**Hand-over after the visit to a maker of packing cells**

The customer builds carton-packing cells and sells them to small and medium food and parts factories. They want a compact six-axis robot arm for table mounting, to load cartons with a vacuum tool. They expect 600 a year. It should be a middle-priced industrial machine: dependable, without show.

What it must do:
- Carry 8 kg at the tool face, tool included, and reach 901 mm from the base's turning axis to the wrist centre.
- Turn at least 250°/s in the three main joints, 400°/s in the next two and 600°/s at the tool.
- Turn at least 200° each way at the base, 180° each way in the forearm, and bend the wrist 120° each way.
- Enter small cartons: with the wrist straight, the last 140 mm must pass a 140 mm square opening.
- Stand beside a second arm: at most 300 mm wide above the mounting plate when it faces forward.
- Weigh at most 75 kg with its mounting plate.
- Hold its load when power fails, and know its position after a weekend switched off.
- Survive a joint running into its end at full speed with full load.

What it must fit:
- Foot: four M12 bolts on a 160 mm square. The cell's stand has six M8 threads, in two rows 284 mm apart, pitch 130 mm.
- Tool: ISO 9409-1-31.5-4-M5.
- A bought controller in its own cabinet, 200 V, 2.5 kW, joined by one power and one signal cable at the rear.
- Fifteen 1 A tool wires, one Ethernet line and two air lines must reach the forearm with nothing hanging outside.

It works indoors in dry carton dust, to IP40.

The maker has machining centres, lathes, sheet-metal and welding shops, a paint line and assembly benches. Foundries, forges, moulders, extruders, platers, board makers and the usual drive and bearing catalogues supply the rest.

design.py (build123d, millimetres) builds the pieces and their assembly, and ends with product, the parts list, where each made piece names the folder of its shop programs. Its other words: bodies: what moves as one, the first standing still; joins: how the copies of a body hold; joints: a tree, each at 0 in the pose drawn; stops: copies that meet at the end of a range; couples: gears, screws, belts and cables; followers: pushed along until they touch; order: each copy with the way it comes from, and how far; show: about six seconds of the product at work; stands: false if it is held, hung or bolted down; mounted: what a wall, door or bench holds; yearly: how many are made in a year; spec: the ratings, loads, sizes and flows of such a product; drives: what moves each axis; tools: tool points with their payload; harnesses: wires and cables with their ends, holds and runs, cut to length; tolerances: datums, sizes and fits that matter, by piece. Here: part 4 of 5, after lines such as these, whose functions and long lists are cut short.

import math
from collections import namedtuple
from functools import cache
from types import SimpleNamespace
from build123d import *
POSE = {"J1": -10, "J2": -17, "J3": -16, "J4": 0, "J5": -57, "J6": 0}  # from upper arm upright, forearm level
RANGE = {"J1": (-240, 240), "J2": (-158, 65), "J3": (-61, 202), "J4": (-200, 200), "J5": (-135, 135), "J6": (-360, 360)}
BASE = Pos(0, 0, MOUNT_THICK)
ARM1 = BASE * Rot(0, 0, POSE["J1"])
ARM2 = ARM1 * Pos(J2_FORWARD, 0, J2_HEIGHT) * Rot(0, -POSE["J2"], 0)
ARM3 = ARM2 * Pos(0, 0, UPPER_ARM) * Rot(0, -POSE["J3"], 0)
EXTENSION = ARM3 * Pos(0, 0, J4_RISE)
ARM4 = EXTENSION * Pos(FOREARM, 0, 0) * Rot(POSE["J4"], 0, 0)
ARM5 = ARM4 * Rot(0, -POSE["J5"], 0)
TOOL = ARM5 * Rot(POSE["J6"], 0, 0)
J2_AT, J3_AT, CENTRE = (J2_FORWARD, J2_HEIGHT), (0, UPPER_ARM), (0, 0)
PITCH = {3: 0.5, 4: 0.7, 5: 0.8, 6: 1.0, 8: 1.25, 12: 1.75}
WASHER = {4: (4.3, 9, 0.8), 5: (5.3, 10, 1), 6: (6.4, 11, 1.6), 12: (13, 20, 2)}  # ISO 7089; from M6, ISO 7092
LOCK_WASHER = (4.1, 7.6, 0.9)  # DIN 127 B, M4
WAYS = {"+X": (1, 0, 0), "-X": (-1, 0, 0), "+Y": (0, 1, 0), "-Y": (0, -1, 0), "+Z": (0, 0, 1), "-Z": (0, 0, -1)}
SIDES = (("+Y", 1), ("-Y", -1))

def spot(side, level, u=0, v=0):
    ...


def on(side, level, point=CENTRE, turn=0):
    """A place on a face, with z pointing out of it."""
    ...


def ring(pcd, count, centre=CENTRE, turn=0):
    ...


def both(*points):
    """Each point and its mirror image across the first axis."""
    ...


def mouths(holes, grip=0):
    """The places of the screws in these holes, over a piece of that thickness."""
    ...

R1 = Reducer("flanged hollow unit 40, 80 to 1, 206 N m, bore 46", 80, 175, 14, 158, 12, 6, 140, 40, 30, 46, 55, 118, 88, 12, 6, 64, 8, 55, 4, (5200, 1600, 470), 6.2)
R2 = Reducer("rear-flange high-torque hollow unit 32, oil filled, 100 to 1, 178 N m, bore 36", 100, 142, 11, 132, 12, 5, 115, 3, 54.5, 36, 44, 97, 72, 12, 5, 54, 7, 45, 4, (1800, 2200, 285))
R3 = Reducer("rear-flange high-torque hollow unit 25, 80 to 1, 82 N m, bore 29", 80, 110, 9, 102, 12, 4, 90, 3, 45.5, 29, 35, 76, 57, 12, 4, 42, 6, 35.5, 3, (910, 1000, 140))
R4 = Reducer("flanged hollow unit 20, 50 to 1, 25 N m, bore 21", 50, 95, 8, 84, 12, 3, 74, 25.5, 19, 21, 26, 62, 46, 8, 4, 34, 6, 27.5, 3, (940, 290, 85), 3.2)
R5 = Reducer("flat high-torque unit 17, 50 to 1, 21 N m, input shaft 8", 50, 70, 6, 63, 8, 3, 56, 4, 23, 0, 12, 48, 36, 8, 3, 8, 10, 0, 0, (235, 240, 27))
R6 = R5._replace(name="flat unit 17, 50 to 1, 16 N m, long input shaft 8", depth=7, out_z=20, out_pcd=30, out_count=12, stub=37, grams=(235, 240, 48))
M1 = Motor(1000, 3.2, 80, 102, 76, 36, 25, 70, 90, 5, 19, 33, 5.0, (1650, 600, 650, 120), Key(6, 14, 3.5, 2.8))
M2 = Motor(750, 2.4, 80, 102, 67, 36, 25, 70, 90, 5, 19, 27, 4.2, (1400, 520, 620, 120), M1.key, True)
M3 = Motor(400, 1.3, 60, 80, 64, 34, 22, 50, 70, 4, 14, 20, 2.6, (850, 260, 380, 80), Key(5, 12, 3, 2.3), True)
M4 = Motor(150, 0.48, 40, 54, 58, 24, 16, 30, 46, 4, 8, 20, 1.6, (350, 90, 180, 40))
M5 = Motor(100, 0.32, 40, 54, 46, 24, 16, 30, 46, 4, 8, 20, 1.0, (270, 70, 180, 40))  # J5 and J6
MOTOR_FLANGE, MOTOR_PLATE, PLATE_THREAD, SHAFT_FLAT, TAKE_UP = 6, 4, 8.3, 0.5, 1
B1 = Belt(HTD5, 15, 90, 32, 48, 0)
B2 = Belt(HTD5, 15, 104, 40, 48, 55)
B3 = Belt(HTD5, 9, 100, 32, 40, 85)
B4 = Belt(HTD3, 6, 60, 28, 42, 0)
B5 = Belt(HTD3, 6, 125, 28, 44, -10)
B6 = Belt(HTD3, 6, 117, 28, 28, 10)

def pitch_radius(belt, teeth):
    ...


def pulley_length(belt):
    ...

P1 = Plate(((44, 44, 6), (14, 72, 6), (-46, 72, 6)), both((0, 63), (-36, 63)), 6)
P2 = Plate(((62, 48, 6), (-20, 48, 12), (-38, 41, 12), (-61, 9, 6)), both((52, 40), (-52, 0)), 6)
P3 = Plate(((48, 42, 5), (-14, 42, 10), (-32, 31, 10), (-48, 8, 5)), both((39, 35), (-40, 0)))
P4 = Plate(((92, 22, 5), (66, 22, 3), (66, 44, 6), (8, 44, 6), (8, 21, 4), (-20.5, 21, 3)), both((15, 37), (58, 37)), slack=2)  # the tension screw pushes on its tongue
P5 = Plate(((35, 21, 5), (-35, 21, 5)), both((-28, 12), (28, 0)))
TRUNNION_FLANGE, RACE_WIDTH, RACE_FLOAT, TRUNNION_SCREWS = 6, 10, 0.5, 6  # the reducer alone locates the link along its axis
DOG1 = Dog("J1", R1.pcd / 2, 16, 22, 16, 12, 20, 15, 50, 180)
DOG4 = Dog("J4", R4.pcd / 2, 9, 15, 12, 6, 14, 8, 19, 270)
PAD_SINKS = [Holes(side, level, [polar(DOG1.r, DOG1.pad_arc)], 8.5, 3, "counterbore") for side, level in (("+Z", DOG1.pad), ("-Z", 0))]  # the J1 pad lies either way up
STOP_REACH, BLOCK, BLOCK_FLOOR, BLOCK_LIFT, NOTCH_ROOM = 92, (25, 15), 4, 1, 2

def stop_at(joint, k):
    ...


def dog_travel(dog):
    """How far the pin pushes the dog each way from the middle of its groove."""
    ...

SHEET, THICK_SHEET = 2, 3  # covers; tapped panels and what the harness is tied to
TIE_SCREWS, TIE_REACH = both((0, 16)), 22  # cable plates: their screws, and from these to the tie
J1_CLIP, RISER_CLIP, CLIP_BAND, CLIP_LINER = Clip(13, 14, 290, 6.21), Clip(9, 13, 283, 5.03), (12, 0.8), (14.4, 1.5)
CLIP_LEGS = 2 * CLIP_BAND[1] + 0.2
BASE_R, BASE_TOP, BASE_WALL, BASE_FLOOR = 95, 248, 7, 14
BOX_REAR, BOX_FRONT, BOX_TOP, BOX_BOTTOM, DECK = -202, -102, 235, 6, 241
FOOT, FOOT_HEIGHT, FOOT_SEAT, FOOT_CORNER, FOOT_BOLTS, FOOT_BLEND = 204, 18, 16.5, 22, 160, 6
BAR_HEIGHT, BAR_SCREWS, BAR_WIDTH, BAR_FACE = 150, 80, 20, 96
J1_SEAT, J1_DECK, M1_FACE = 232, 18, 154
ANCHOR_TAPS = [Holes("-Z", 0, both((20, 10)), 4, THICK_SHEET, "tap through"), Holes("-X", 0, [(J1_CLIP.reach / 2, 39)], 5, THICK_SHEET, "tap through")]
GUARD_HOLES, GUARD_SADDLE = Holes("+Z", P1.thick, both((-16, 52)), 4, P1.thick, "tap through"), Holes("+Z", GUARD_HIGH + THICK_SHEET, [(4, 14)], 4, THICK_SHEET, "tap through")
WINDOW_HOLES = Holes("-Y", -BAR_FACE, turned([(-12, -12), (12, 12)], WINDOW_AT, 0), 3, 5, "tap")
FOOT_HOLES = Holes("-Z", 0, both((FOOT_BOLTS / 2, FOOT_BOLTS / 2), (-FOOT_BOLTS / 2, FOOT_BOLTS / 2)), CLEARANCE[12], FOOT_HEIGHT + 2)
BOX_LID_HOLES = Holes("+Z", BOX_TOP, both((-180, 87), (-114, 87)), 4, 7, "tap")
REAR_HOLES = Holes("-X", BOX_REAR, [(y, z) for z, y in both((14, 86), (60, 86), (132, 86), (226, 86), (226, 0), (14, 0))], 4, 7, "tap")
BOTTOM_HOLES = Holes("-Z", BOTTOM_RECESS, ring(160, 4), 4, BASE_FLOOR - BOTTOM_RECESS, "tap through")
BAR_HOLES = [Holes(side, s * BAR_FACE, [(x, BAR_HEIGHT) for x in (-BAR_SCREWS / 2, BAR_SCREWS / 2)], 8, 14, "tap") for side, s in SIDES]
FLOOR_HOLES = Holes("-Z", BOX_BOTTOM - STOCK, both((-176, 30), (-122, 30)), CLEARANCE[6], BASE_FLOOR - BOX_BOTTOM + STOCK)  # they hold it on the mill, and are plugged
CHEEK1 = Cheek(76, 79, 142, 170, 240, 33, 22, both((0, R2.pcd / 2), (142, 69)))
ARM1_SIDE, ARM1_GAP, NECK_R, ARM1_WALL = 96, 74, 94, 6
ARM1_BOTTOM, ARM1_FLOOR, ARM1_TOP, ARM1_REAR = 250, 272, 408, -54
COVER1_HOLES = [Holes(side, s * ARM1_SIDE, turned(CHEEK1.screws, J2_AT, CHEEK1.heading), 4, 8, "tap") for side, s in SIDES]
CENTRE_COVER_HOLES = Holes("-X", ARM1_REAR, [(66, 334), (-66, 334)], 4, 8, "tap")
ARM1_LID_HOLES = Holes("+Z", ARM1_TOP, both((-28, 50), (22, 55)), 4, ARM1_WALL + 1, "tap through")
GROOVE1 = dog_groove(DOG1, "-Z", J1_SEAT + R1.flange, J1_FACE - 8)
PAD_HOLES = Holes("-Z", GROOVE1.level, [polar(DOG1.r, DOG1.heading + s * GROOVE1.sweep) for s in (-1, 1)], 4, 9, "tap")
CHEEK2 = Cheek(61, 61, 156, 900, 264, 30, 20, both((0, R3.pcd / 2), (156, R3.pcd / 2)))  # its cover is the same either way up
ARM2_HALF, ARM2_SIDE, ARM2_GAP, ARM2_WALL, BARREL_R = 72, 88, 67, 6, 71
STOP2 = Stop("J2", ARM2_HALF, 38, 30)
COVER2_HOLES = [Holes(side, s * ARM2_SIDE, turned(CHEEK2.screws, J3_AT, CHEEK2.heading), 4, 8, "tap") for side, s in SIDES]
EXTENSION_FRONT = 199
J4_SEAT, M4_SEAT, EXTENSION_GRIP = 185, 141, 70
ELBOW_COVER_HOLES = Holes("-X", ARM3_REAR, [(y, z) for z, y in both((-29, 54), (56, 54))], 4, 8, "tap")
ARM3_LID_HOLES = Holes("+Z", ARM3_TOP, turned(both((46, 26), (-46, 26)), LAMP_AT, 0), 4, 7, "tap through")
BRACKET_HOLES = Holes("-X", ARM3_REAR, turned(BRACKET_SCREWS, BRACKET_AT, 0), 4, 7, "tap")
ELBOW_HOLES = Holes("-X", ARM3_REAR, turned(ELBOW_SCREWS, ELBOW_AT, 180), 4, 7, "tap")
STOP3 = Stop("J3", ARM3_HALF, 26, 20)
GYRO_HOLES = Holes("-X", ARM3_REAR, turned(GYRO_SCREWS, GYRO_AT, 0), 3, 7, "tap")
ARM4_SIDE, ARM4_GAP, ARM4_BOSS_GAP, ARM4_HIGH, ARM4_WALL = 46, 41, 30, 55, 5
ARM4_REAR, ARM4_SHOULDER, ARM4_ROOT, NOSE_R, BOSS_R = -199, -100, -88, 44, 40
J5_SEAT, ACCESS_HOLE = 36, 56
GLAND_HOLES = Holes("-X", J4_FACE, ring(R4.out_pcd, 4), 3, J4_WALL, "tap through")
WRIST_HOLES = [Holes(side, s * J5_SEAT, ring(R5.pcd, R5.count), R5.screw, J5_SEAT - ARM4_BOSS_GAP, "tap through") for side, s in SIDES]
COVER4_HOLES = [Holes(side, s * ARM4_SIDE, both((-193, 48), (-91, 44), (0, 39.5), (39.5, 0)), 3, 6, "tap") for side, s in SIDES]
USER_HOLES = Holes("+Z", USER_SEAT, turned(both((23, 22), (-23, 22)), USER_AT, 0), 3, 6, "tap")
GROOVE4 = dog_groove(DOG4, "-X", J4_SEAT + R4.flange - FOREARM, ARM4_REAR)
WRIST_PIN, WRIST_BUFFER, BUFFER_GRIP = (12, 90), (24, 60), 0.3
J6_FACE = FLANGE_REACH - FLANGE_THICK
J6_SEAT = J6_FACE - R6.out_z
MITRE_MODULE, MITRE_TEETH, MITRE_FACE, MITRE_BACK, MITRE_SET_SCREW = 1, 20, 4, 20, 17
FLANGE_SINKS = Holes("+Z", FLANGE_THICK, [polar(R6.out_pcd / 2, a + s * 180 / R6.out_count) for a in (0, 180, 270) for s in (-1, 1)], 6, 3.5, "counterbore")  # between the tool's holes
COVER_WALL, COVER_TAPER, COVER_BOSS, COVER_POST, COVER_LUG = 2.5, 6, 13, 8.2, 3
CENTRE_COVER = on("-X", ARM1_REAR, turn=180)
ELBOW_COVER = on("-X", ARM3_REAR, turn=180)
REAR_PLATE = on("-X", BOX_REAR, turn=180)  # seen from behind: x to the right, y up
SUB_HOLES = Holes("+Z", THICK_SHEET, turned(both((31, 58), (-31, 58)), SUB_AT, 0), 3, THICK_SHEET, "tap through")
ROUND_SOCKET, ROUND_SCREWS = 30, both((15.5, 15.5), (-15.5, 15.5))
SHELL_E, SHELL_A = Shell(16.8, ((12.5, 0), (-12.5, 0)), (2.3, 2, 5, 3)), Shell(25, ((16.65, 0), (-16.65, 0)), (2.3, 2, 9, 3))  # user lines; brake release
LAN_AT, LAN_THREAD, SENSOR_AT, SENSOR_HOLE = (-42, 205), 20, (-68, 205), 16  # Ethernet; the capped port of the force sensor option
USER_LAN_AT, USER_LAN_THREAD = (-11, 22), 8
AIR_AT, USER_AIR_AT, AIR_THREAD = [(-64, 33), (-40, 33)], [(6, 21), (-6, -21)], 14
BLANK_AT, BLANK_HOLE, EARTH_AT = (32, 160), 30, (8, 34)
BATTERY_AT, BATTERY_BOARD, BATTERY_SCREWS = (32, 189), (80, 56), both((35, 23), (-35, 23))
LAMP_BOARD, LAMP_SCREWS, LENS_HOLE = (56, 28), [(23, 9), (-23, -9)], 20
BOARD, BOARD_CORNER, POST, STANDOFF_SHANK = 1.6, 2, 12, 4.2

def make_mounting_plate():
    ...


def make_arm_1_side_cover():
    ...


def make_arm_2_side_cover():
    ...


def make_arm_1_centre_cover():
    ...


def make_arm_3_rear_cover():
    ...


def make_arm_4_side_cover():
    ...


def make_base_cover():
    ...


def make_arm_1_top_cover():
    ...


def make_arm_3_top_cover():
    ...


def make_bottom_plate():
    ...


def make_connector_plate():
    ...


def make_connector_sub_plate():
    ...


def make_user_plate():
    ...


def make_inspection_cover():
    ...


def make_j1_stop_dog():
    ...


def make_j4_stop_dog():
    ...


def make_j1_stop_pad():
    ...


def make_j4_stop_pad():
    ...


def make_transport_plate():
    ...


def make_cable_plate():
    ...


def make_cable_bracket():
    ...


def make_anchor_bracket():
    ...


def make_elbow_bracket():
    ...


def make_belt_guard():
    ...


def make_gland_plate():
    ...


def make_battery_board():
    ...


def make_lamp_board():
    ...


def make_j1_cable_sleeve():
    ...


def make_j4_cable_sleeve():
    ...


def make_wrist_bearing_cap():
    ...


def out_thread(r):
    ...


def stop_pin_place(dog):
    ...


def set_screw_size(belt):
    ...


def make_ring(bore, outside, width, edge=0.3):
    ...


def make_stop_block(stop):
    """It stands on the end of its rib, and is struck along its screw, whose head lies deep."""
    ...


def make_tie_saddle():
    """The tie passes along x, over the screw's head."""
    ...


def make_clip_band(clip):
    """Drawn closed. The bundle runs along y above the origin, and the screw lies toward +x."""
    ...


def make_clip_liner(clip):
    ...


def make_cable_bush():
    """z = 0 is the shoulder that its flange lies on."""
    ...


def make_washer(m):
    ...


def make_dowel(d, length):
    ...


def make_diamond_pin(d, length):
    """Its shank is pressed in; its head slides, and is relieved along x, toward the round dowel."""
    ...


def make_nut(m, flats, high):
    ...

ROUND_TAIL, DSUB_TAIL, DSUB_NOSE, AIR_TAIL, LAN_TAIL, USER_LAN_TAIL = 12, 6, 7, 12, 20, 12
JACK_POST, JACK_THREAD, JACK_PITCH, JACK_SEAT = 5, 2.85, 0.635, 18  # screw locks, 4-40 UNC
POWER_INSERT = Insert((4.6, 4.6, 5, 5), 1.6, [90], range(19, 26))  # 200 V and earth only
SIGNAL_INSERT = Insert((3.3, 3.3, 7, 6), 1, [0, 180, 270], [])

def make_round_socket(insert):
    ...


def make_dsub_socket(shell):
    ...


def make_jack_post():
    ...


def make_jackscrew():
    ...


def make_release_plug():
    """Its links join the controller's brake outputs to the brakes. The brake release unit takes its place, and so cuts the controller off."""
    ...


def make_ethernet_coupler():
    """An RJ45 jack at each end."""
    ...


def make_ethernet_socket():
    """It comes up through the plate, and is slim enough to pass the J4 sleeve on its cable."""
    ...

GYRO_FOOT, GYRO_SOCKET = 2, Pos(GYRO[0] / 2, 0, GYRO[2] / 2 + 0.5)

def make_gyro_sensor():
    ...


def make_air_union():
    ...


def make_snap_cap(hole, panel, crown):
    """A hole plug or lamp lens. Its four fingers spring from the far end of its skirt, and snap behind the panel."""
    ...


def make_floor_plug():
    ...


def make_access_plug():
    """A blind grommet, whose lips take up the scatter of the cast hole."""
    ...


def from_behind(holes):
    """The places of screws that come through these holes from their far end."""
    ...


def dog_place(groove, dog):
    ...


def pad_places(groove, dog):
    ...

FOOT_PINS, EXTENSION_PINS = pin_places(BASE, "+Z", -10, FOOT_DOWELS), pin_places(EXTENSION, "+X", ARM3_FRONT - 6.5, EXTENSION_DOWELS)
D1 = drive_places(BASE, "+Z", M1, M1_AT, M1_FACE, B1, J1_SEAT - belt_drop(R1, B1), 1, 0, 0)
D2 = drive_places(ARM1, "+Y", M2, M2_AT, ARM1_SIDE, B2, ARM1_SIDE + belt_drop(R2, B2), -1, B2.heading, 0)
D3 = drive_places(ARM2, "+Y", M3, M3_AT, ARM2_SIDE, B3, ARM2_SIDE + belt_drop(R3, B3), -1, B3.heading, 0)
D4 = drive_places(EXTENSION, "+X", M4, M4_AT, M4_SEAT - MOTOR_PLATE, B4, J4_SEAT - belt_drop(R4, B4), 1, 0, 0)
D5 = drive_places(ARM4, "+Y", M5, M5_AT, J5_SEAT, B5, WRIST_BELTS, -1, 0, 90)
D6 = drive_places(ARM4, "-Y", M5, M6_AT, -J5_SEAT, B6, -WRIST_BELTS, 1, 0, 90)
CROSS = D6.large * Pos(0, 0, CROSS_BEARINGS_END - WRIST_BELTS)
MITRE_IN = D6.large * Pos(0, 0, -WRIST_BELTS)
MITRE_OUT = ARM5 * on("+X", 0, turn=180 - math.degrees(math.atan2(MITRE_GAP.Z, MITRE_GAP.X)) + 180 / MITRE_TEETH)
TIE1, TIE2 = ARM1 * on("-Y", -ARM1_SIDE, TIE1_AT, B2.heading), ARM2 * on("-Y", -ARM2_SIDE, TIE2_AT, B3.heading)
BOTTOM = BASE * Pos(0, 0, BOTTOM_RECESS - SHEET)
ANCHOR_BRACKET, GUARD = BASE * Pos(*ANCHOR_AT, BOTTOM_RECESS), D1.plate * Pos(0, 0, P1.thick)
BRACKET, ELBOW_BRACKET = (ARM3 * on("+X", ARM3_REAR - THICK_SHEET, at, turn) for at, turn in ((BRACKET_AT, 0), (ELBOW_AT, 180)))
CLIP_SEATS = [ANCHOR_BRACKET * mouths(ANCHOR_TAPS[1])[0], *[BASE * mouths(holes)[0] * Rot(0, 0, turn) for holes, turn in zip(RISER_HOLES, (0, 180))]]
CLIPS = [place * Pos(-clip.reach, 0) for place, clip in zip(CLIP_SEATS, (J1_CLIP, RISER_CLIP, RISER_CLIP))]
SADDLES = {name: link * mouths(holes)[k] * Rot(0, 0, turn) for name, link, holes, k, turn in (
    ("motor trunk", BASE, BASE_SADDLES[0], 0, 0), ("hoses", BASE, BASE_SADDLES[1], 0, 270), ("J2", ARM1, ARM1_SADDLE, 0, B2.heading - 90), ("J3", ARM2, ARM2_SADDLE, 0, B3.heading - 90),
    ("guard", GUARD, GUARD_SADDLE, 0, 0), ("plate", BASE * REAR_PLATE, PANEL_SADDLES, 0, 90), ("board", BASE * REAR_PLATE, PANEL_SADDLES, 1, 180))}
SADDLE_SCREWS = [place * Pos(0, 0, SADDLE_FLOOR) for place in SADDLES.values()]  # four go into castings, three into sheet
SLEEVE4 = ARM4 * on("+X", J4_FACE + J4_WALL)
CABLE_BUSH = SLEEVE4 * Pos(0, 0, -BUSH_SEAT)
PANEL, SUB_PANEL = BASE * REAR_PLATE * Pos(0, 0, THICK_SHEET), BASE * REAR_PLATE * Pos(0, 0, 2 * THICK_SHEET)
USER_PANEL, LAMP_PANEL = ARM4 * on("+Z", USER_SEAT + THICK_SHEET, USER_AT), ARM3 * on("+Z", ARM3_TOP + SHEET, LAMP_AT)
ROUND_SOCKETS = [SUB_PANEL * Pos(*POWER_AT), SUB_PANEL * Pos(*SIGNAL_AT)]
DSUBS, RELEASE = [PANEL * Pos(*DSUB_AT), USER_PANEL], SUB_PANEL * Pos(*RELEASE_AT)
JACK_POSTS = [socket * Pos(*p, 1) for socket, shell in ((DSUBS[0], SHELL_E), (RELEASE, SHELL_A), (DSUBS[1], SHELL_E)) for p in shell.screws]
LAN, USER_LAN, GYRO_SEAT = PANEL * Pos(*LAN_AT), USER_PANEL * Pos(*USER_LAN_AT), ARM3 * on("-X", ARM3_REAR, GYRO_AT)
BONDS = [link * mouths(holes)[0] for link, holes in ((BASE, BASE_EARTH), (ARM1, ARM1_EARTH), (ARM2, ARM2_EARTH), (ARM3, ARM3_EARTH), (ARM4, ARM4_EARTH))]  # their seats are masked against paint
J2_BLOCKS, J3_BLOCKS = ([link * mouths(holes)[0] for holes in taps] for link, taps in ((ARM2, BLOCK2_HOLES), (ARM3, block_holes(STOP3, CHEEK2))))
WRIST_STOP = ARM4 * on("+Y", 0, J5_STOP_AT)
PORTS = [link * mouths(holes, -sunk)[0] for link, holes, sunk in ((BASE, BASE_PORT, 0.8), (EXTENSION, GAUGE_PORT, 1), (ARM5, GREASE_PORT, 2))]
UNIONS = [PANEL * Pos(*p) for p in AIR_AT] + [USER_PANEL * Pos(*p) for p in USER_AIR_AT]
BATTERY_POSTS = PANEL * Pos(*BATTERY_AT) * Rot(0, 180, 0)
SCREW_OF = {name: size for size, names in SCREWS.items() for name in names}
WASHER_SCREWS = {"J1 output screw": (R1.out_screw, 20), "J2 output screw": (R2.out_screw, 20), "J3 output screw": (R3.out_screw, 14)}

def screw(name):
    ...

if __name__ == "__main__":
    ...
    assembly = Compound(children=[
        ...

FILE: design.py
        *[p * on("+X", 8 - SHAFT_FLAT, (0, MITRE_SET_SCREW)) * screw("Gear set screw") for p in (MITRE_IN, MITRE_OUT)],  # Gear set screw
        ARM4 * on("-Y", -J5_SEAT) * make_wrist_bearing_cap(),  # Wrist bearing cap-1
        *[ARM4 * p * screw("Bearing cap screw") for p in mouths(WRIST_HOLES[1], R5.flange)],  # Bearing cap screw
        *[p * screw("Port plug") for p in PORTS],  # Port plug
        BASE * on("+Z", J1_SEAT) * stop_pin_place(DOG1) * make_dowel(DOG1.pin, DOG1.pin_length),  # J1 stop pin-1
        ARM1 * dog_place(GROOVE1, DOG1) * make_j1_stop_dog(),  # J1 stop dog-1
        *[ARM1 * p * make_j1_stop_pad() for p in pad_places(GROOVE1, DOG1)],  # J1 stop pad
        *[ARM1 * p * screw("Pad screw") for p in mouths(PAD_HOLES, DOG1.pad - PAD_SINKS[0].depth)],  # Pad screw
        EXTENSION * on("+X", J4_SEAT) * stop_pin_place(DOG4) * make_dowel(DOG4.pin, DOG4.pin_length),  # J4 stop pin-1
        ARM4 * dog_place(GROOVE4, DOG4) * make_j4_stop_dog(),  # J4 stop dog-1
        *[ARM4 * p * make_j4_stop_pad() for p in pad_places(GROOVE4, DOG4)],  # J4 stop pad
        *[p * make_stop_block(STOP2) for p in J2_BLOCKS],  # J2 stop block
        *[p * make_stop_block(STOP3) for p in J3_BLOCKS],  # J3 stop block
        *[p * Pos(0, 0, BLOCK_FLOOR) * screw("Stop screw") for p in J2_BLOCKS + J3_BLOCKS],  # Stop screw
        WRIST_STOP * Pos(0, 0, -WRIST_PIN[1] / 2) * make_dowel(*WRIST_PIN),  # J5 stop pin-1
        WRIST_STOP * Pos(0, 0, -WRIST_BUFFER[1] / 2) * make_ring(WRIST_PIN[0] - BUFFER_GRIP, *WRIST_BUFFER, 0),  # J5 stop buffer-1
        *[p * make_ring(*LOCK_WASHER, 0) for p in BONDS],  # Bonding washer
        *[p * Pos(0, 0, LOCK_WASHER[2]) * screw("Bonding screw") for p in BONDS],  # Bonding screw
        GYRO_SEAT * make_gyro_sensor(),  # Gyro sensor-1
        *[ARM3 * p * screw("Gyro screw") for p in mouths(GYRO_HOLES, GYRO_FOOT)],  # Gyro screw
        ARM1 * Pos(0, 0, ARM1_FLOOR) * make_j1_cable_sleeve(),  # J1 cable sleeve-1
        SLEEVE4 * make_j4_cable_sleeve(),  # J4 cable sleeve-1
        CABLE_BUSH * make_cable_bush(),  # Cable bush-1
        SLEEVE4 * make_gland_plate(),  # Gland plate-1
        *[ARM4 * p * Pos(0, 0, THICK_SHEET) * screw("Gland screw") for p in from_behind(GLAND_HOLES)],  # Gland screw
        *[p * make_cable_plate() for p in (TIE1, TIE2)],  # Cable plate
        *[tie * Pos(*p, THICK_SHEET) * screw("Cable plate screw") for tie in (TIE1, TIE2) for p in TIE_SCREWS],  # Cable plate screw
        BRACKET * make_cable_bracket(),  # Cable bracket-1
        ELBOW_BRACKET * make_elbow_bracket(),  # Elbow bracket-1
        *[ARM3 * p * screw("Bracket screw") for holes in (BRACKET_HOLES, ELBOW_HOLES) for p in mouths(holes, THICK_SHEET)],  # Bracket screw
        ANCHOR_BRACKET * make_anchor_bracket(),  # Anchor bracket-1
        *[ANCHOR_BRACKET * p * screw("Anchor screw") for p in mouths(ANCHOR_TAPS[0], SHEET)],  # Anchor screw
        CLIPS[0] * make_clip_band(J1_CLIP),  # J1 clip band-1
        CLIPS[0] * make_clip_liner(J1_CLIP),  # J1 clip liner-1
        *[p * make_clip_band(RISER_CLIP) for p in CLIPS[1:]],  # Riser clip band
        *[p * make_clip_liner(RISER_CLIP) for p in CLIPS[1:]],  # Riser clip liner

        *[p * Pos(0, 0, CLIP_LEGS) * make_washer(5) for p in CLIP_SEATS],  # Clip washer
        *[p * Pos(0, 0, CLIP_LEGS + WASHER[5][2]) * screw("Clip screw") for p in CLIP_SEATS],  # Clip screw
        *[p * make_tie_saddle() for p in SADDLES.values()],  # Tie saddle
        *[p * screw("Saddle screw") for p in SADDLE_SCREWS[:4]],  # Saddle screw
        *[p * screw("Short saddle screw") for p in SADDLE_SCREWS[4:]],  # Short saddle screw
        GUARD * make_belt_guard(),  # Belt guard-1
        *[D1.plate * p * screw("Guard screw") for p in mouths(GUARD_HOLES, THICK_SHEET)],  # Guard screw
        *[ARM1 * on(side, s * ARM1_SIDE, J2_AT, CHEEK1.heading) * make_arm_1_side_cover() for side, s in SIDES],  # Arm 1 side cover
        *[ARM1 * p * screw("Arm 1 cover screw") for holes in COVER1_HOLES for p in mouths(holes, COVER_BOSS)],  # Arm 1 cover screw
        *[ARM2 * on(side, s * ARM2_SIDE, J3_AT, CHEEK2.heading) * make_arm_2_side_cover() for side, s in SIDES],  # Arm 2 side cover
        *[ARM2 * p * screw("Arm 2 cover screw") for holes in COVER2_HOLES for p in mouths(holes, COVER_BOSS)],  # Arm 2 cover screw
        *[ARM4 * on(side, s * ARM4_SIDE) * make_arm_4_side_cover() for side, s in SIDES],  # Arm 4 side cover
        *[ARM4 * p * screw("Arm 4 cover screw") for holes in COVER4_HOLES for p in mouths(holes, COVER_LUG)],  # Arm 4 cover screw
        ARM1 * CENTRE_COVER * make_arm_1_centre_cover(),  # Arm 1 centre cover-1
        *[ARM1 * p * screw("Centre cover screw") for p in mouths(CENTRE_COVER_HOLES, COVER_LUG)],  # Centre cover screw
        ARM3 * ELBOW_COVER * make_arm_3_rear_cover(),  # Arm 3 rear cover-1
        *[ARM3 * p * screw("Rear cover screw") for p in mouths(ELBOW_COVER_HOLES, COVER_LUG)],  # Rear cover screw
        ARM1 * Pos(0, 0, ARM1_TOP) * make_arm_1_top_cover(),  # Arm 1 top cover-1
        *[ARM1 * p * screw("Arm 1 top screw") for p in mouths(ARM1_LID_HOLES, SHEET)],  # Arm 1 top screw
        LAMP_PANEL * Pos(0, 0, -SHEET) * make_arm_3_top_cover(),  # Arm 3 top cover-1
        *[ARM3 * p * screw("Arm 3 top screw") for p in mouths(ARM3_LID_HOLES, SHEET)],  # Arm 3 top screw
        LAMP_PANEL * make_snap_cap(LENS_HOLE, SHEET, 6),  # Lamp lens-1
        *[LAMP_PANEL * on("-Z", 0, p) * make_ring(3, STANDOFF_SHANK, POST, 0) for p in LAMP_SCREWS],  # Lamp standoff
        LAMP_PANEL * Pos(0, 0, -POST - BOARD) * make_lamp_board(),  # Lamp board-1
        *[LAMP_PANEL * on("-Z", -POST - BOARD, p) * screw("Lamp board screw") for p in LAMP_SCREWS],  # Lamp board screw
        BASE * Pos(0, 0, BOX_TOP) * make_base_cover(),  # Base cover-1
        *[BASE * p * screw("Base cover screw") for p in mouths(BOX_LID_HOLES, SHEET)],  # Base cover screw
        BOTTOM * make_bottom_plate(),  # Bottom plate-1
        *[BASE * p * screw("Bottom plate screw") for p in mouths(BOTTOM_HOLES, SHEET)],  # Bottom plate screw
        BASE * REAR_PLATE * make_connector_plate(),  # Connector plate-1
        *[BASE * p * screw("Connector plate screw") for p in mouths(REAR_HOLES, THICK_SHEET)],  # Connector plate screw
        PANEL * make_connector_sub_plate(),  # Connector sub plate-1
        *[BASE * REAR_PLATE * p * screw("Sub plate screw") for p in mouths(SUB_HOLES, THICK_SHEET)],  # Sub plate screw
        ROUND_SOCKETS[0] * make_round_socket(POWER_INSERT),  # Power socket-1
        ROUND_SOCKETS[1] * make_round_socket(SIGNAL_INSERT),  # Signal socket-1
        *[socket * Pos(*p, 3) * screw("Socket screw") for socket in ROUND_SOCKETS for p in ROUND_SCREWS],  # Socket screw
        *[p * make_dsub_socket(SHELL_E) for p in DSUBS],  # D-sub socket
        RELEASE * make_dsub_socket(SHELL_A),  # Release socket-1
        *[p * make_jack_post() for p in JACK_POSTS],  # Jack post
        LAN * make_ethernet_coupler(),  # Ethernet coupler-1
        LAN * on("-Z", -THICK_SHEET) * make_nut(LAN_THREAD, 24, 4),  # Coupler nut-1
        USER_LAN * make_ethernet_socket(),  # Ethernet socket-1
        USER_LAN * make_nut(USER_LAN_THREAD, 10, 2.5),  # Ethernet socket nut-1
        PANEL * Pos(*SENSOR_AT) * make_snap_cap(SENSOR_HOLE, THICK_SHEET, 8),  # Sensor port cap-1
        *[p * make_air_union() for p in UNIONS],  # Air union
        *[p * on("-Z", -THICK_SHEET) * make_nut(AIR_THREAD, 17, 2.5) for p in UNIONS],  # Union nut
        PANEL * Pos(*BLANK_AT) * make_snap_cap(BLANK_HOLE, THICK_SHEET, 2),  # Blanking plug-1
        PANEL * Pos(*EARTH_AT) * screw("Earth screw"),  # Earth screw-1
        PANEL * on("-Z", -THICK_SHEET, EARTH_AT) * make_ring(*LOCK_WASHER, 0),  # Earth lock washer-1
        PANEL * on("-Z", -THICK_SHEET - LOCK_WASHER[2], EARTH_AT) * make_nut(4, 7, 3.2),  # Earth nut-1
        RELEASE * make_release_plug(),  # Release plug-1
        *[RELEASE * Pos(*p, JACK_SEAT) * make_jackscrew() for p in SHELL_A.screws],  # Jackscrew
        *[BATTERY_POSTS * Pos(*p) * make_ring(3, STANDOFF_SHANK, POST, 0) for p in BATTERY_SCREWS],  # Battery standoff
        BATTERY_POSTS * Pos(0, 0, POST) * make_battery_board(),  # Battery board-1
        *[BATTERY_POSTS * Pos(*p, POST + BOARD) * screw("Battery board screw") for p in BATTERY_SCREWS],  # Battery board screw
        USER_PANEL * Pos(0, 0, -THICK_SHEET) * make_user_plate(),  # User plate-1
        *[ARM4 * p * screw("User plate screw") for p in mouths(USER_HOLES, THICK_SHEET)],  # User plate screw
        ARM4 * on("+X", ARM4_ROOT) * make_access_plug(),  # Access plug-1
        *[BASE * Pos(*p, BASE_FLOOR) * make_floor_plug() for p in FLOOR_HOLES.points],  # Floor plug
        BASE * on("-Y", -BAR_FACE) * make_inspection_cover(),  # Inspection cover-1
        *[BASE * p * screw("Inspection cover screw") for p in mouths(WINDOW_HOLES, SHEET)],  # Inspection cover screw
        *[BASE * on(side, s * BAR_FACE, (0, BAR_HEIGHT)) * make_transport_plate() for side, s in SIDES],  # Transport plate
        *[BASE * p * screw("Transport screw") for holes in BAR_HOLES for p in mouths(holes, MOTOR_PLATE)],  # Transport screw
        *[BASE * Pos(*p, FOOT_SEAT) * make_washer(12) for p in FOOT_HOLES.points],  # Foot washer
        *[BASE * Pos(*p, FOOT_SEAT + WASHER[12][2]) * screw("Foot bolt") for p in FOOT_HOLES.points],  # Foot bolt
        FOOT_PINS[0] * make_dowel(8, 20),  # Foot dowel-1
        FOOT_PINS[1] * make_diamond_pin(8, 20),  # Foot diamond pin-1
        Pos(0, 0, 0) * make_mounting_plate(),  # Mounting plate-1
    ])


# ================================================================ the product
def where(place, x=0, y=0, z=0):
    return list((place * Pos(x, y, z)).position)


def way(place, side="+Z", length=1):
    return list(((place * Pos(Vector(WAYS[side]) * length)).position - place.position))


def some(name, count=1, first=1):
    return [f"{name}-{k}" for k in range(first, first + count)]


def one(*names):
    return [f"{name}-1" for name in names]


def put(copies, place, side="+Z", travel=30):
    return {"put": copies, "from": way(place, side), "travel": travel}


def thread(male, d, pitch, z0, z1):
    return {"male": male, "d": d, "pitch": pitch, "from": [0, 0, z0], "to": [0, 0, z1]}


def threads(m, points, z0, z1):
    return [{"male": False, "d": m, "pitch": PITCH[m], "from": [*p, z0], "to": [*p, z1]} for p in points]


def cross_threads(m, r0, r1, sides=("+X", "+Y"), z=0):
    return [{"male": False, "d": m, "pitch": PITCH[m], "from": list(spot(side, r0, 0, z)), "to": list(spot(side, r1, 0, z))} for side in sides]


Axis6 = namedtuple("Axis6", "name reducer motor belt places plate slots rated peak speed")
# Rated: at most the motor's torque through belt and reducer at 70%, and the reducer's rated torque. Peak: at most the reducer's limit for starts and stops.
# Stretched level with 8 kg, J2 holds 160 to 170 N m and J3 60 to 70. J4 needs 0.69 N m at its reducer, drag of the seals included, and has 0.72.
AXES = [
    Axis6("J1", R1, M1, B1, D1, "J1 motor plate-1", P1.slots, 206, 519, 294),
    Axis6("J2", R2, M2, B2, D2, "J2 motor plate-1", P2.slots, 178, 433, 300),
    Axis6("J3", R3, M3, B3, D3, "J3 motor plate-1", P3.slots, 82, 178, 360),
    Axis6("J4", R4, M4, B4, D4, "J4 motor plate-1", P4.slots, 16.6, 50, 450),
    Axis6("J5", R5, M5, B5, D5, "Wrist motor plate-1", P5.slots, 16.6, 34, 450),
    Axis6("J6", R6, M5, B6, D6, "Wrist motor plate-2", P5.slots, 9.4, 30, 720),
]
A1, A2, A3, A4, A5, A6 = AXES
WHITE, AMBER = "#e6e7ec", "#e4dfc0 rubber"
MADE = {
    ("aluminium A356", f"{WHITE} paint"): ["Base", "Arm 1", "Arm 2", "Arm 3", "Arm 3 extension", "Arm 4", "Arm 5"],
    ("ABS V0", f"{WHITE} plastic"): ["Arm 1 side cover", "Arm 1 centre cover", "Arm 2 side cover", "Arm 3 rear cover", "Arm 4 side cover"],
    ("steel DC01", f"{WHITE} paint"): ["Base cover", "Arm 1 top cover", "Arm 3 top cover"],
    ("steel DC01", "zinc steel"): ["Bottom plate", "Cable plate", "Cable bracket", "Elbow bracket", "Anchor bracket", "Gland plate", "Belt guard"],
    ("stainless steel 304", "stainless steel"): ["Connector plate", "Connector sub plate", "User plate", "Inspection cover"],
    ("mild steel S235", "zinc steel"): ["J1 motor plate", "J2 motor plate", "J3 motor plate", "J4 motor plate", "Wrist motor plate"],
    ("mild steel S235", "#f1efe6 paint"): ["Mounting plate"],
    ("mild steel S235", "blackened steel"): ["Transport plate"],
    ("steel C45", "blackened steel"): ["J1 stop dog", "J4 stop dog"],
    ("rubber", AMBER): ["J1 stop pad", "J4 stop pad"],  # cast polyurethane sheet, Shore D 60
    ("aluminium 7075-T6", "aluminium"): ["J2 trunnion", "J3 trunnion", "Wrist cartridge", "Wrist bearing cap"],
    ("acetal (POM)", "white plastic"): ["J1 cable sleeve", "J4 cable sleeve"],
    ("stainless steel 303", "stainless steel"): ["Tool flange", "Cross shaft"],
    ("FR4", "green"): ["Battery board", "Lamp board"],
}


def bought(name, material, finish, grams, **more):
    return {"bought": name, "material": material, "finish": finish, "grams": grams, **more}


def drive_pieces(axis):
    j, r, m, b = axis.name, axis.reducer, axis.motor, axis.belt
    reducer, end = f"strain wave reducer, {r.name}", -r.depth - r.stub
    motor = f"AC servo motor {m.watts} W, 200 V, {m.torque} N m, 6000 rpm, frame {m.frame}, with {m.torque} N m brake and absolute encoder"

    def pulley(teeth, bore, fixing, tapped_for):
        grams = round(2.7e-3 * math.pi * ((pitch_radius(b, teeth) - 1) ** 2 - bore**2 / 4) * pulley_length(b))
        return bought(f"timing pulley {b.profile.name}, {teeth} teeth, {b.width} mm belt, bore {bore}, {fixing}", "aluminium 6061", "aluminium", grams, threads=tapped_for)

    def on_shaft(teeth, bore, key=None):
        return pulley(teeth, bore, f"keyway {key.width} and two set screws" if key else "two set screws", cross_threads(set_screw_size(b)[0], bore / 2, pitch_radius(b, teeth) - 1))

    return {
        f"{j} reducer housing": bought(reducer, "alloy steel", "grey steel", r.grams[0], threads=threads(4, both((0, r.pcd / 2)), 0, r.flange) if r in (R2, R3) else []),
        f"{j} reducer output": bought(reducer, "bearing steel", "bright steel", r.grams[1], threads=threads(r.out_screw, ring(r.out_pcd, r.out_count), r.out_z, r.out_z - out_thread(r))),
        f"{j} wave generator": bought(reducer, "alloy steel", "bright steel", r.grams[2], threads=threads(r.in_screw, ring(r.in_pcd, 6), end, end + 5.2) if r.bore else []),
        f"{j} motor stator": bought(motor, "steel", "black paint", m.grams[0]),
        f"{j} motor rotor": bought(motor, "steel", "bright steel", m.grams[1]),
        f"{j} motor brake": bought(motor, "steel", "zinc steel", m.grams[2]),
        f"{j} motor encoder": bought(motor, "PBT", "dark red plastic", m.grams[3]),
        f"{j} motor pulley": on_shaft(b.small, m.shaft, m.key),
        f"{j} input pulley": pulley(b.large, r.bore, "six screw holes" + ", teeth chamfered at one end" * (b is B4), []) if r.bore else on_shaft(b.large, r.in_d),
        f"{j} belt": bought(f"timing belt {b.profile.name}, {b.width} wide, endless, {b.teeth * b.profile.pitch} long, {b.teeth} teeth", "rubber", "black rubber",
                            round(7.5e-4 * b.profile.pitch**2 * b.teeth * b.width, 1), flexible=True),
    }


pieces = {name: {"folder": name.lower().replace(" ", "_"), "material": material, "finish": finish} for (material, finish), names in MADE.items() for name in names}
pieces |= {name: {"bought": size, "finish": "zinc steel"} for name, size in SCREW_OF.items()}
pieces |= {name: bought(f"socket head cap screw M{m}x{length}, class 12.9, zinc flake, with captive hardened washer", "alloy steel", "zinc steel", round(5e-3 * m * m * (length + 3.4 * m), 1),
                        threads=[thread(True, m, PITCH[m], 0, WASHER[m][2] - length)]) for name, (m, length) in WASHER_SCREWS.items()}
for axis in AXES:
    pieces |= drive_pieces(axis) | {f"{axis.name} plate washer": {"bought": "ISO7089 M4"}}
    if key := axis.motor.key:
        pieces[f"{axis.name} key"] = bought(f"parallel key DIN6885 A {key.width} x {key.width} x {key.length}, steel C45", "steel C45", "bright steel", round(7.1e-3 * key.width**2 * key.length, 1))
for j, (d, length) in {"J1": (DOG1.pin, DOG1.pin_length), "J4": (DOG4.pin, DOG4.pin_length), "J5": WRIST_PIN}.items():
    pieces[f"{j} stop pin"] = bought(f"hardened dowel pin {d} m6 x {length}, steel, ISO 8734", "hardened steel", "ground steel", round(6.1e-3 * d**2 * length, 1))
for stop in (STOP2, STOP3):
    pieces[f"{stop.joint} stop block"] = bought(f"urethane bumper block {BLOCK[0]} x {BLOCK[1]} x {stop.length}, counterbored for M4, Shore D 60", "polyurethane rubber", AMBER, round(0.39 * stop.length))
for name, clip in (("J1 clip", J1_CLIP), ("Riser clip", RISER_CLIP)):
    sold_as = f"P-clip {clip.d} mm, band {CLIP_BAND[0]} wide, rubber-lined steel, M5"
    pieces[f"{name} band"] = bought(sold_as, "zinc steel", "zinc steel", round(3.1 + 0.23 * clip.d, 1))
    pieces[f"{name} liner"] = bought(sold_as, "rubber", "black rubber", round(0.11 * clip.d, 1), flexible=True)
pieces |= {
    "J2 bearing inner ring": bought("thin section bearing 80 x 100 x 10, radial, sealed, 15 kN", "bearing steel", "ground steel", 63),
    "J2 bearing outer ring": bought("thin section bearing 80 x 100 x 10, radial, sealed, 15 kN", "bearing steel", "ground steel", 89),
    "J3 bearing inner ring": bought("thin section bearing 60 x 78 x 10, radial, sealed, 11.4 kN", "bearing steel", "ground steel", 43),
    "J3 bearing outer ring": bought("thin section bearing 60 x 78 x 10, radial, sealed, 11.4 kN", "bearing steel", "ground steel", 60),
    "J5 bearing inner ring": {"bought": "BEARING 6805"},
    "J5 bearing outer ring": {"bought": "BEARING 6805"},
    **{f"Cross shaft bearing {part} ring": bought("flanged ball bearing F688-2RS, 8 x 16 x 5, radial, sealed, 1.25 kN", "bearing steel", "ground steel", grams)
       for part, grams in (("inner", 1.4), ("outer", 3))},  # their four lips keep the gear grease from the belt
    "Gear shim": bought("shim ring 8 x 10 x 1, from a set of 0.6 to 1.4", "spring steel", "bright steel", 0.2),
    "J5 stop buffer": bought(f"urethane bumper tube {WRIST_BUFFER[0]} x {WRIST_PIN[0]} x {WRIST_BUFFER[1]}, Shore A 90", "polyurethane rubber", AMBER, 24),
    "Tie saddle": bought("screw-on cable tie mount 18 x 12 x 10, for M4, heat-stabilised", "PA6", "black plastic", 1.6),
    "Gyro sensor": bought("gyro sensor module, three axes, RS-485, 5 V, 16 x 34 x 9", "aluminium 6061", "black paint", 9),
    "Mitre gear": bought("mitre bevel gear, module 1, 20 teeth, bore 8, case hardened", "hardened steel", "blackened steel", 18, threads=cross_threads(3, 4, 7.8, ["+X"], MITRE_SET_SCREW)),
    "Extension dowel": {"bought": "ISO2338 4x12"},
    "Earth nut": {"bought": "ISO4032 M4"},
    "Clip washer": {"bought": "ISO7089 M5"},
    **dict.fromkeys(["Earth lock washer", "Bonding washer"], bought("spring lock washer M4, DIN 127 B, 4.1 x 7.6 x 0.9", "spring steel", "zinc steel", 0.2)),
    "Foot dowel": {"bought": "ISO2338 8x20"},
    "Extension diamond pin": bought("diamond locating pin 4 x 12, hardened", "hardened steel", "ground steel", 1),
    "Foot diamond pin": bought("diamond locating pin 8 x 20, hardened", "hardened steel", "ground steel", 6),
    "Foot washer": bought("hardened washer 13 x 20 x 2", "steel", "zinc steel", 2.8),
    "Lamp standoff": {"bought": f"STANDOFF M3x{POST}"},
    "Battery standoff": {"bought": f"STANDOFF M3x{POST}"},
    "Cable bush": bought("split rubber gland bush, bore 10, body 18 x 8, flange 24 x 5.5", "rubber NBR", "black rubber", 4),
    "Power socket": bought("circular connector, square flange, one key, 25 crimp pins of which 7 earths make first, 250 V, 13 A", "PA6-GF30", "black plastic", 45),
    "Signal socket": bought("circular connector, square flange, three keys, 42 crimp pins, 60 V, 3 A", "PA6-GF30", "black plastic", 40),
    "D-sub socket": bought("D-sub socket, shell E, 15 crimp contacts, 3 A", "steel", "nickel", 8),
    "Release socket": bought("D-sub socket, shell A, 26 crimp contacts, 3 A", "steel", "nickel", 11),
    "Release plug": bought("D-sub shorting plug, shell A, 26 contacts, 1 to 12 linked to 13 to 24, die-cast hood", "zinc alloy", "nickel", 36),
    "Jack post": bought("D-sub female screw lock, 4-40 UNC, 5 high, M3 stud", "brass", "nickel", 0.8, threads=[thread(True, 3, PITCH[3], 0, -5), thread(False, JACK_THREAD, JACK_PITCH, JACK_POST, 0.5)]),
    "Jackscrew": bought("D-sub jackscrew, 4-40 UNC", "steel", "nickel", 2.5, threads=[thread(True, JACK_THREAD, JACK_PITCH, 9 - JACK_SEAT, 2.5 - JACK_SEAT)]),
    "Ethernet coupler": bought("RJ45 bulkhead coupler, Cat5e, screened, M20x1", "PA6", "black plastic", 12, threads=[thread(True, LAN_THREAD, 1, 0, -LAN_TAIL)]),
    "Coupler nut": bought("thin panel nut M20x1, hexagon 24, 4 thick", "PA6", "black plastic", 1, threads=[thread(False, LAN_THREAD, 1, 0, 4)]),
    "Ethernet socket": bought("M8 panel socket, D-coded, 4 pins, screened, rear mounting", "brass", "nickel", 7, threads=[thread(True, USER_LAN_THREAD, 1, 10, -2)]),
    "Ethernet socket nut": bought("thin panel nut M8x1, hexagon 10, 2.5 thick, brass", "brass", "nickel", 0.8, threads=[thread(False, USER_LAN_THREAD, 1, 0, 2.5)]),
    "Sensor port cap": bought("snap-in dome plug 16 mm, head 22", "PA6", "black plastic", 3),
    "Air union": bought("push-in bulkhead reducer M14x1, 6 to 4 mm tube, 10 bar", "brass", "nickel", 18, threads=[thread(True, AIR_THREAD, 1, 0, -9)]),
    "Union nut": bought("thin panel nut M14x1, hexagon 17, 2.5 thick, brass", "brass", "nickel", 2, threads=[thread(False, AIR_THREAD, 1, 0, 2.5)]),
    "Blanking plug": bought("snap-in hole plug 30 mm, head 36", "PA6", "black plastic", 3),
    "Access plug": bought("blind rubber grommet for a 56 mm hole, 4 mm wall", "rubber NBR", f"{WHITE} rubber", 12),
    "Floor plug": bought("rubber push-in plug 7.4 x 7, for a 6.6 mm hole", "rubber NBR", "black rubber", 0.5),
    "Lamp lens": bought("snap-in indicator lens 20 mm, amber", "PC", "#f0a020 plastic", 3),
}


def motor_case(axis):
    return one(*[f"{axis.name} motor {part}" for part in ("stator", "brake", "encoder")])


def motor_side(axis):
    """What stands still with a drive's motor."""
    j = axis.name
    return [*motor_case(axis), axis.plate, *some(f"{j} motor screw", 4), *some(f"{j} plate washer", len(axis.slots)), *some(f"{j} plate screw", len(axis.slots)), f"{j} belt-1"]


def housing_side(axis):
    return [f"{axis.name} reducer housing-1", *some(f"{axis.name} reducer screw", axis.reducer.count)]


def output_screws(axis):
    return some(f"{axis.name} output screw", len(FLANGE_SINKS.points) if axis is A6 else axis.reducer.out_count)


def output_side(axis):
    return [f"{axis.name} reducer output-1", *output_screws(axis)]


def motor_key(axis):
    return some(f"{axis.name} key", bool(axis.motor.key))


def saddle(name):
    """A tie saddle and its screw."""
    k = list(SADDLES).index(name) + 1
    return [f"Tie saddle-{k}", f"Saddle screw-{k}" if k <= 4 else f"Short saddle screw-{k - 4}"]


def bond(k):
    return [f"Bonding washer-{k}", f"Bonding screw-{k}"]


def trunnion_side(j):
    return [*one(f"{j} trunnion", f"{j} bearing inner ring"), *some(f"{j} trunnion screw", TRUNNION_SCREWS)]


def input_pulley(axis):
    return [f"{axis.name} input pulley-1", *some(f"{axis.name} input pulley screw", 6 if axis.reducer.bore else 2)]


bodies = {
    "base": ["Mounting plate-1", "Base-1"],
    "arm 1": [*one("Arm 1", "J1 cable sleeve", "Cable plate", "Arm 1 centre cover", "Arm 1 top cover"), *output_side(A1), *housing_side(A2), *motor_side(A2), *trunnion_side("J2"),
              *some("Cable plate screw", 2), *some("Arm 1 side cover", 2), *some("Arm 1 cover screw", 8), *some("Centre cover screw", 2), *some("Arm 1 top screw", 4), *some("J1 stop pad", 2), *bond(2),
              *some("Pad screw", 2), *saddle("J2")],
    "arm 2": [*one("Arm 2", "J2 bearing outer ring"), *output_side(A2), *housing_side(A3), *motor_side(A3), *trunnion_side("J3"),
              "Cable plate-2", *some("Cable plate screw", 2, 3), *some("Arm 2 side cover", 2), *some("Arm 2 cover screw", 8), *some("J2 stop block", 4), *some("Stop screw", 4), *bond(3), *saddle("J3")],
    "arm 3": [*one("Arm 3", "Arm 3 extension", "J3 bearing outer ring", "Arm 3 rear cover", "Arm 3 top cover", "Lamp lens", "Lamp board"), *output_side(A3), *housing_side(A4), *motor_side(A4),
              *some("Extension screw", 4), *one("Extension dowel", "Extension diamond pin"), *one("Cable bracket", "Elbow bracket"), *some("Bracket screw", 4), *some("Rear cover screw", 4), *some("Arm 3 top screw", 4),
              *some("Lamp standoff", 2), *some("Lamp board screw", 2), *some("J3 stop block", 2), *some("Stop screw", 2, 5), *bond(4), *one("Gyro sensor", "J4 tension screw", "J4 stop pin"), *some("Gyro screw", 2), "Port plug-2"],
    "arm 4": [*one("Arm 4", "J4 cable sleeve", "Cable bush", "Wrist bearing cap", "J5 bearing outer ring", "User plate", "Access plug"), *output_side(A4), *housing_side(A5), *motor_side(A5), *motor_side(A6),
              *some("Bearing cap screw", 8), *some("Arm 4 side cover", 2), *some("Arm 4 cover screw", 14), *some("User plate screw", 4),
              "D-sub socket-2", *some("Jack post", 2, 5), *some("Air union", 2, 3), *some("Union nut", 2, 3), *some("J4 stop pad", 2), *bond(5),
              *one("Ethernet socket", "Ethernet socket nut", "J5 stop pin", "J5 stop buffer", "Gland plate"), *some("Gland screw", 4)],
    "arm 5": [*one("Arm 5", "Wrist cartridge", "J5 bearing inner ring"), *output_side(A5), *housing_side(A6), *some("Cartridge screw", 4), *some("Cross shaft bearing outer ring", 2), "Port plug-3"],
    "flange": ["Tool flange-1", *output_side(A6)],
    **{f"{a.name} input": [f"{a.name} wave generator-1", *input_pulley(a)] for a in AXES[:5]},
    "J6 input": ["J6 wave generator-1", "Mitre gear-2", "Gear shim-2", "Gear set screw-2"],
    "J6 cross shaft": [*one("Cross shaft", "Mitre gear", "Gear shim", "Gear set screw"), *some("Cross shaft bearing inner ring", 2), *input_pulley(A6)],
    **{f"{a.name} rotor": [*one(f"{a.name} motor rotor", f"{a.name} motor pulley"), *motor_key(a), *some(f"{a.name} set screw", 2)] for a in AXES},
    "J1 dog": ["J1 stop dog-1"],
    "J4 dog": ["J4 stop dog-1"],
}
LINKS = ["base", "arm 1", "arm 2", "arm 3", "arm 4", "arm 5", "flange"]


def hinge(name, carrier, moves, place, side="+Z", **more):
    return {"name": name, "type": "hinge", "on": carrier, "moves": moves, "at": where(place), "axis": way(place, side), **more}

joints = [
    *[hinge(a.name, LINKS[k], LINKS[k + 1], place, side, range=[end - POSE[a.name] for end in RANGE[a.name]])
      for k, (a, (place, side)) in enumerate(zip(AXES, ((BASE * Pos(0, 0, BASE_TOP), "+Z"), (ARM2, "-Y"), (ARM3, "-Y"), (EXTENSION * Pos(EXTENSION_FRONT, 0), "+X"), (ARM5, "-Y"), (TOOL * Pos(J6_FACE, 0), "+X"))))],
    *[hinge(f"{a.name} input", LINKS[k], f"{a.name} input", a.places.large) for k, a in enumerate(AXES[:5])],
    hinge("J6 input", "arm 5", "J6 input", MITRE_OUT * Pos(0, 0, J6_SEAT)),
    hinge("J6 cross shaft", "arm 5", "J6 cross shaft", CROSS),
    *[hinge(f"{a.name} rotor", LINKS[min(k, 4)], f"{a.name} rotor", a.places.rotor) for k, a in enumerate(AXES)],
    hinge("J1 dog", "arm 1", "J1 dog", ARM1 * Pos(0, 0, GROOVE1.top), range=[-dog_travel(DOG1), dog_travel(DOG1)]),
    hinge("J4 dog", "arm 4", "J4 dog", ARM4 * Pos(GROOVE4.top, 0), "+X", range=[-dog_travel(DOG4), dog_travel(DOG4)]),
]
followers = [{"joint": f"{j} dog", "between": one(f"{j} stop dog", f"{j} stop pin"), "pushed": True} for j in ("J1", "J4")]
stops = [stop for k, s in enumerate((-1, 1)) for stop in (
    *[{"joint": dog.joint, "at": stop_at(dog.joint, k) - POSE[dog.joint], "between": [f"{dog.joint} stop dog-1", f"{dog.joint} stop pad-{2 - k}"]} for dog in (DOG1, DOG4)],
    *[{"joint": f"{dog.joint} dog", "at": s * dog_travel(dog), "between": [f"{dog.joint} stop dog-1", f"{dog.joint} stop pad-{k + 1}"]} for dog in (DOG1, DOG4)],
    *[{"joint": j, "at": stop_at(j, k) - POSE[j], "between": between} for j, between in (
        ("J2", [f"J2 stop block-{k + 1}", "Arm 1-1"]), ("J2", [f"J2 stop block-{k + 3}", "Arm 1-1"]), ("J3", [f"J3 stop block-{k + 1}", "Arm 2-1"]), ("J5", one("J5 stop buffer", "Arm 5")))])]
couples = [
    *[{"follows": f"{a.name} input", "drive": a.name, "ratio": -a.reducer.ratio, "between": one(f"{a.name} wave generator", f"{a.name} reducer output"), "unit": True} for a in AXES],
    {"follows": "J6 cross shaft", "drive": "J6 input", "ratio": -1, "between": some("Mitre gear", 2)},
    *[{"follows": f"{a.name} rotor", "drive": "J6 cross shaft" if a is A6 else f"{a.name} input", "between": one(f"{a.name} motor pulley", f"{a.name} input pulley"), "belt": f"{a.name} belt-1"} for a in AXES],
]
joins = [
    ["J2 bearing outer ring-1", "Arm 2-1", "press"], ["J3 bearing outer ring-1", "Arm 3-1", "press"],
    ["J5 bearing inner ring-1", "Wrist cartridge-1", "press"],
    *[[copy, "Wrist cartridge-1", "press"] for copy in some("Cross shaft bearing outer ring", 2)],
    ["J1 cable sleeve-1", "Arm 1-1", "press"], ["J4 cable sleeve-1", "Arm 4-1", "press"], ["Cable bush-1", "J4 cable sleeve-1", "press"],
    *[[f"{j} stop pin-1", f"{j} reducer housing-1", "press"] for j in ("J1", "J4")],
    *[[copy, "Arm 4-1", "glue"] for copy in some("J4 stop pad", 2)],
    ["J5 stop pin-1", "Arm 4-1", "press"], ["J5 stop buffer-1", "J5 stop pin-1", "press"],
    *[[copy, "Mounting plate-1", "press"] for copy in one("Foot dowel", "Foot diamond pin")],  # round dowels are m6 in H7, drawn at their nominal size
    *[[copy, "Arm 3-1", "press"] for copy in one("Extension dowel", "Extension diamond pin")],
    *[[copy, "Arm 3 top cover-1", "press"] for copy in some("Lamp standoff", 2)],  # the standoffs clinch into the sheet
    *[[copy, "Connector plate-1", "press"] for copy in some("Battery standoff", 4)],
    *[[copy, "Base-1", "press"] for copy in some("Floor plug", 4)],
    ["Lamp lens-1", "Arm 3 top cover-1", "snap"], ["Blanking plug-1", "Connector plate-1", "snap"], ["Sensor port cap-1", "Connector plate-1", "snap"], ["Access plug-1", "Arm 4-1", "snap"],
]


# ---------------------------------------------------------------- order of assembly
def motor_unit(a, *more):
    j, d = a.name, a.places
    return {"group": f"{j} motor unit", "steps": [
        {"put": [*motor_case(a), f"{j} motor rotor-1"]}, put([a.plate], d.plate, travel=40), put(some(f"{j} motor screw", 4), d.plate, "-Z", 150),
        *[put([key], d.rotor, "+X", 10) for key in motor_key(a)], put(one(f"{j} motor pulley"), d.plate), *[put([copy], place) for copy, place in zip(some(f"{j} set screw", 2), d.set_screws)], *more]}


def reducer_unit(a):
    j, (pulley, *screws) = a.name, input_pulley(a)
    if a is A6:
        rest = [put(["Gear shim-2"], MITRE_OUT, "-Z"), put(["Mitre gear-2"], MITRE_OUT, "-Z"), put(["Gear set screw-2"], MITRE_OUT, "+X")]
    elif a is A5:
        rest = [put([pulley], D5.large, "-Z"), put(screws[:1], D5.large, "+X"), put(screws[1:], D5.large, "+Y")]
    else:
        rest = [put([pulley], a.places.large, "-Z"), put(screws, a.places.large, "-Z")]
    return {"group": f"{j} reducer unit", "steps": [{"put": one(f"{j} reducer housing", f"{j} reducer output", f"{j} wave generator")}, *rest]}


def fit_reducer(a, link, side):
    return [reducer_unit(a), put([f"@{a.name} reducer unit"], link, side, 100), put(housing_side(a)[1:], link, side, 50)]


def hang_belt(a):
    return {"put": one(f"{a.name} belt"), "in_place": "threaded"}


def tension(a, link, side):
    return [put(some(f"{a.name} plate {part}", len(a.slots)), link, side, 100) for part in ("washer", "screw")]


def fit_motor(a, link, side):
    """The endless belt is hooked over the motor pulley, and is led onto the flangeless one as the motor goes in, at the slack end of its slots."""
    return [motor_unit(a, hang_belt(a)), put([f"@{a.name} motor unit"], link, side, 150), *tension(a, link, side)]


def fit_fork(a, link, copy):
    """The inner link goes between the cheeks, the reducer in from the left, and the trunnion closes the right."""
    j, outer = a.name, {"J2": ARM1, "J3": ARM2}[a.name]
    return [put([copy], outer, travel=220), *fit_reducer(a, link, "+Y"), put(output_screws(a), link, "-Y", 160),
            put(one(f"{j} bearing inner ring", f"{j} bearing outer ring"), link, "-Y", 50),
            put(one(f"{j} trunnion"), link, "-Y", 50), put(some(f"{j} trunnion screw", TRUNNION_SCREWS), link, "-Y"), *fit_motor(a, link, "+Y")]


def fit_cover(cover, screws, place, side="+Z", travel=50):
    return [put([cover], place, side, travel), put(screws, place, side)]


def fit_dog(j, link, side):
    """Grease keeps the dog in its groove until the link is on."""
    return [put(some(f"{j} stop pad", 2), link, side), put(one(f"{j} stop dog"), link, side)]


def fit_saddles(*names):
    return [put([copy], SADDLES[name], travel=20) for name in names for copy in saddle(name)]


order = [
    {"put": ["Base-1"]},
    put(some("Floor plug", 4), BASE, travel=250), *fit_saddles("motor trunk", "hoses"),
    {"group": "bottom", "steps": [{"put": ["Bottom plate-1"]}, put(["Anchor bracket-1"], BASE), put(some("Anchor screw", 2), BASE, "-Z")]},
    *fit_cover("@bottom", some("Bottom plate screw", 4), BASE, "-Z", 70),
    *fit_reducer(A1, BASE, "+Z"), put(["J1 stop pin-1"], BASE), hang_belt(A1),  # the harness will pass through this belt
    {"group": "shoulder", "steps": [{"put": ["Arm 1-1"]}, put(["J1 cable sleeve-1"], ARM1, "-Z"), *fit_dog("J1", ARM1, "-Z"), put(some("Pad screw", 2), ARM1, "-Z")]},
    put(["@shoulder"], ARM1, travel=110), put(output_screws(A1), ARM1, travel=300),
    *fit_fork(A2, ARM2, "Arm 2-1"), *fit_fork(A3, ARM3, "Arm 3-1"),
    *[put([copy], place, travel=40) for place, *copies in zip(J2_BLOCKS + J3_BLOCKS, some("J2 stop block", 4) + some("J3 stop block", 2), some("Stop screw", 6)) for copy in copies],
    put(one("Extension dowel", "Extension diamond pin"), ARM3, "+X"),
    {"group": "J4 drive", "steps": [{"put": ["Arm 3 extension-1"]}, *fit_reducer(A4, ARM3, "+X"), put(["J4 stop pin-1"], ARM3, "+X"), *fit_motor(A4, ARM3, "-X"), put(["J4 tension screw-1"], ARM3, "+Y")]},
    put(["@J4 drive"], ARM3, "+X", 80), put(some("Extension screw", 4), ARM3, "+X", 110),
    {"group": "forearm", "steps": [{"put": ["Arm 4-1"]}, put(["J4 cable sleeve-1"], ARM4, "-X"), *fit_dog("J4", ARM4, "-X")]},
    put(["@forearm"], ARM4, "+X", 70), put(output_screws(A4), ARM4, "+X", 260),
    *fit_cover("Cable plate-1", some("Cable plate screw", 2), TIE1), *fit_cover("Cable plate-2", some("Cable plate screw", 2, 3), TIE2),
    *fit_saddles("J2", "J3"), *fit_cover("Cable bracket-1", some("Bracket screw", 2), ARM3, "-X"), *fit_cover("Elbow bracket-1", some("Bracket screw", 2, 3), ARM3, "-X", 90),
    *fit_cover("Gyro sensor-1", some("Gyro screw", 2), GYRO_SEAT),
    # The arm harness is threaded here. Clips and split bush are closed round it, while the base's box and arm 4 are still empty.
    *[{"put": [f"{name} clip band-{k}", f"{name} clip liner-{k}"], "path": [[-20, 0, 0], [-20, aside, 0], [-190, 0, 0]]} for name, k, aside in (("J1", 1, 0), ("Riser", 1, 0), ("Riser", 2, -12))],
    *[put(some(name, 3), BASE, "-X", 230) for name in ("Clip washer", "Clip screw")],
    put(["Cable bush-1"], ARM4, "+X", 260), put(["Gland plate-1"], ARM4, "+X", 260), put(some("Gland screw", 4), ARM4, "+X", 260),
    motor_unit(A1), {"put": ["@J1 motor unit"], "path": [[0, 0, 9], [-150, 0, 0]]}, *tension(A1, BASE, "+Z"),  # the belt is lifted over its pulley from the top opening
    {"group": "guard", "steps": [{"put": ["Belt guard-1"]}, *fit_saddles("guard")]}, put(["@guard"], BASE, "-X", 140), put(some("Guard screw", 2), BASE, travel=100),
    {"put": ["Access plug-1"], "path": [way(ARM4, "+X", 12), way(ARM4, "+Z", 90)]},
    put(["Arm 5-1"], ARM5, "+X", 100), *fit_reducer(A5, ARM4, "+Y"), put(output_screws(A5), ARM4, "-Y", 80),
    put(["J5 stop buffer-1"], ARM4, travel=60), put(["J5 stop pin-1"], ARM4, "+Y", 100),
    {"group": "cartridge", "steps": [
        {"put": ["Wrist cartridge-1"]}, put(one("Cross shaft bearing inner ring", "Cross shaft bearing outer ring"), ARM5, "-Y"),
        put(["Cross shaft bearing inner ring-2", "Cross shaft bearing outer ring-2"], ARM5, "+Y"), put(["Cross shaft-1"], ARM5, "-Y", 45),
        put(["Gear shim-1"], ARM5, "+Y"), put(["Mitre gear-1"], ARM5, "+Y"), put(["Gear set screw-1"], MITRE_IN, "+X"), put(one("J5 bearing inner ring", "J5 bearing outer ring"), ARM5, "-Y")]},
    *fit_cover("@cartridge", some("Cartridge screw", 4), ARM5, "-Y"), *fit_cover("Wrist bearing cap-1", some("Bearing cap screw", 8), ARM4, "-Y"),
    put(["J6 input pulley-1"], D6.large), put(["J6 input pulley screw-1"], D6.large, "+X"), put(["J6 input pulley screw-2"], D6.large, "+Y"),
    *fit_reducer(A6, ARM5, "+X"), *fit_cover("Tool flange-1", output_screws(A6), TOOL, "+X"),
    *fit_motor(A5, ARM4, "+Y"), *fit_motor(A6, ARM4, "-Y"), *[put([f"Port plug-{k}"], place) for k, place in enumerate(PORTS, 1)],
    *[put([copy], place, travel=50) for k, place in enumerate(BONDS, 1) for copy in bond(k)],
    {"group": "connectors", "steps": [
        {"put": ["Connector plate-1"]}, put(some("Battery standoff", 4), PANEL), *fit_cover("Connector sub plate-1", some("Sub plate screw", 4), PANEL),
        put([*one("Power socket", "Signal socket", "D-sub socket", "Release socket", "Ethernet coupler", "Sensor port cap", "Blanking plug", "Earth screw"), *some("Air union", 2)], PANEL),
        put([*some("Socket screw", 8), *some("Jack post", 4)], PANEL), put([*some("Union nut", 2), *one("Coupler nut", "Earth lock washer")], PANEL, "-Z"), put(["Earth nut-1"], PANEL, "-Z"),
        *fit_saddles("plate", "board"), *fit_cover("Battery board-1", some("Battery board screw", 4), BATTERY_POSTS)]},
    {"group": "user connectors", "steps": [
        {"put": ["User plate-1"]}, put(["D-sub socket-2", *some("Air union", 2, 3)], USER_PANEL), put(some("Jack post", 2, 5), USER_PANEL),
        put([*some("Union nut", 2, 3), "Ethernet socket-1"], USER_PANEL, "-Z"), put(["Ethernet socket nut-1"], USER_PANEL)]},
    {"group": "lamp", "steps": [
        {"put": ["Arm 3 top cover-1"]}, put(["Lamp lens-1", *some("Lamp standoff", 2)], LAMP_PANEL), *fit_cover("Lamp board-1", some("Lamp board screw", 2), LAMP_PANEL, "-Z")]},
    *fit_cover("@connectors", some("Connector plate screw", 10), PANEL), *fit_cover("@user connectors", some("User plate screw", 4), USER_PANEL),
    *fit_cover("@lamp", some("Arm 3 top screw", 4), LAMP_PANEL),
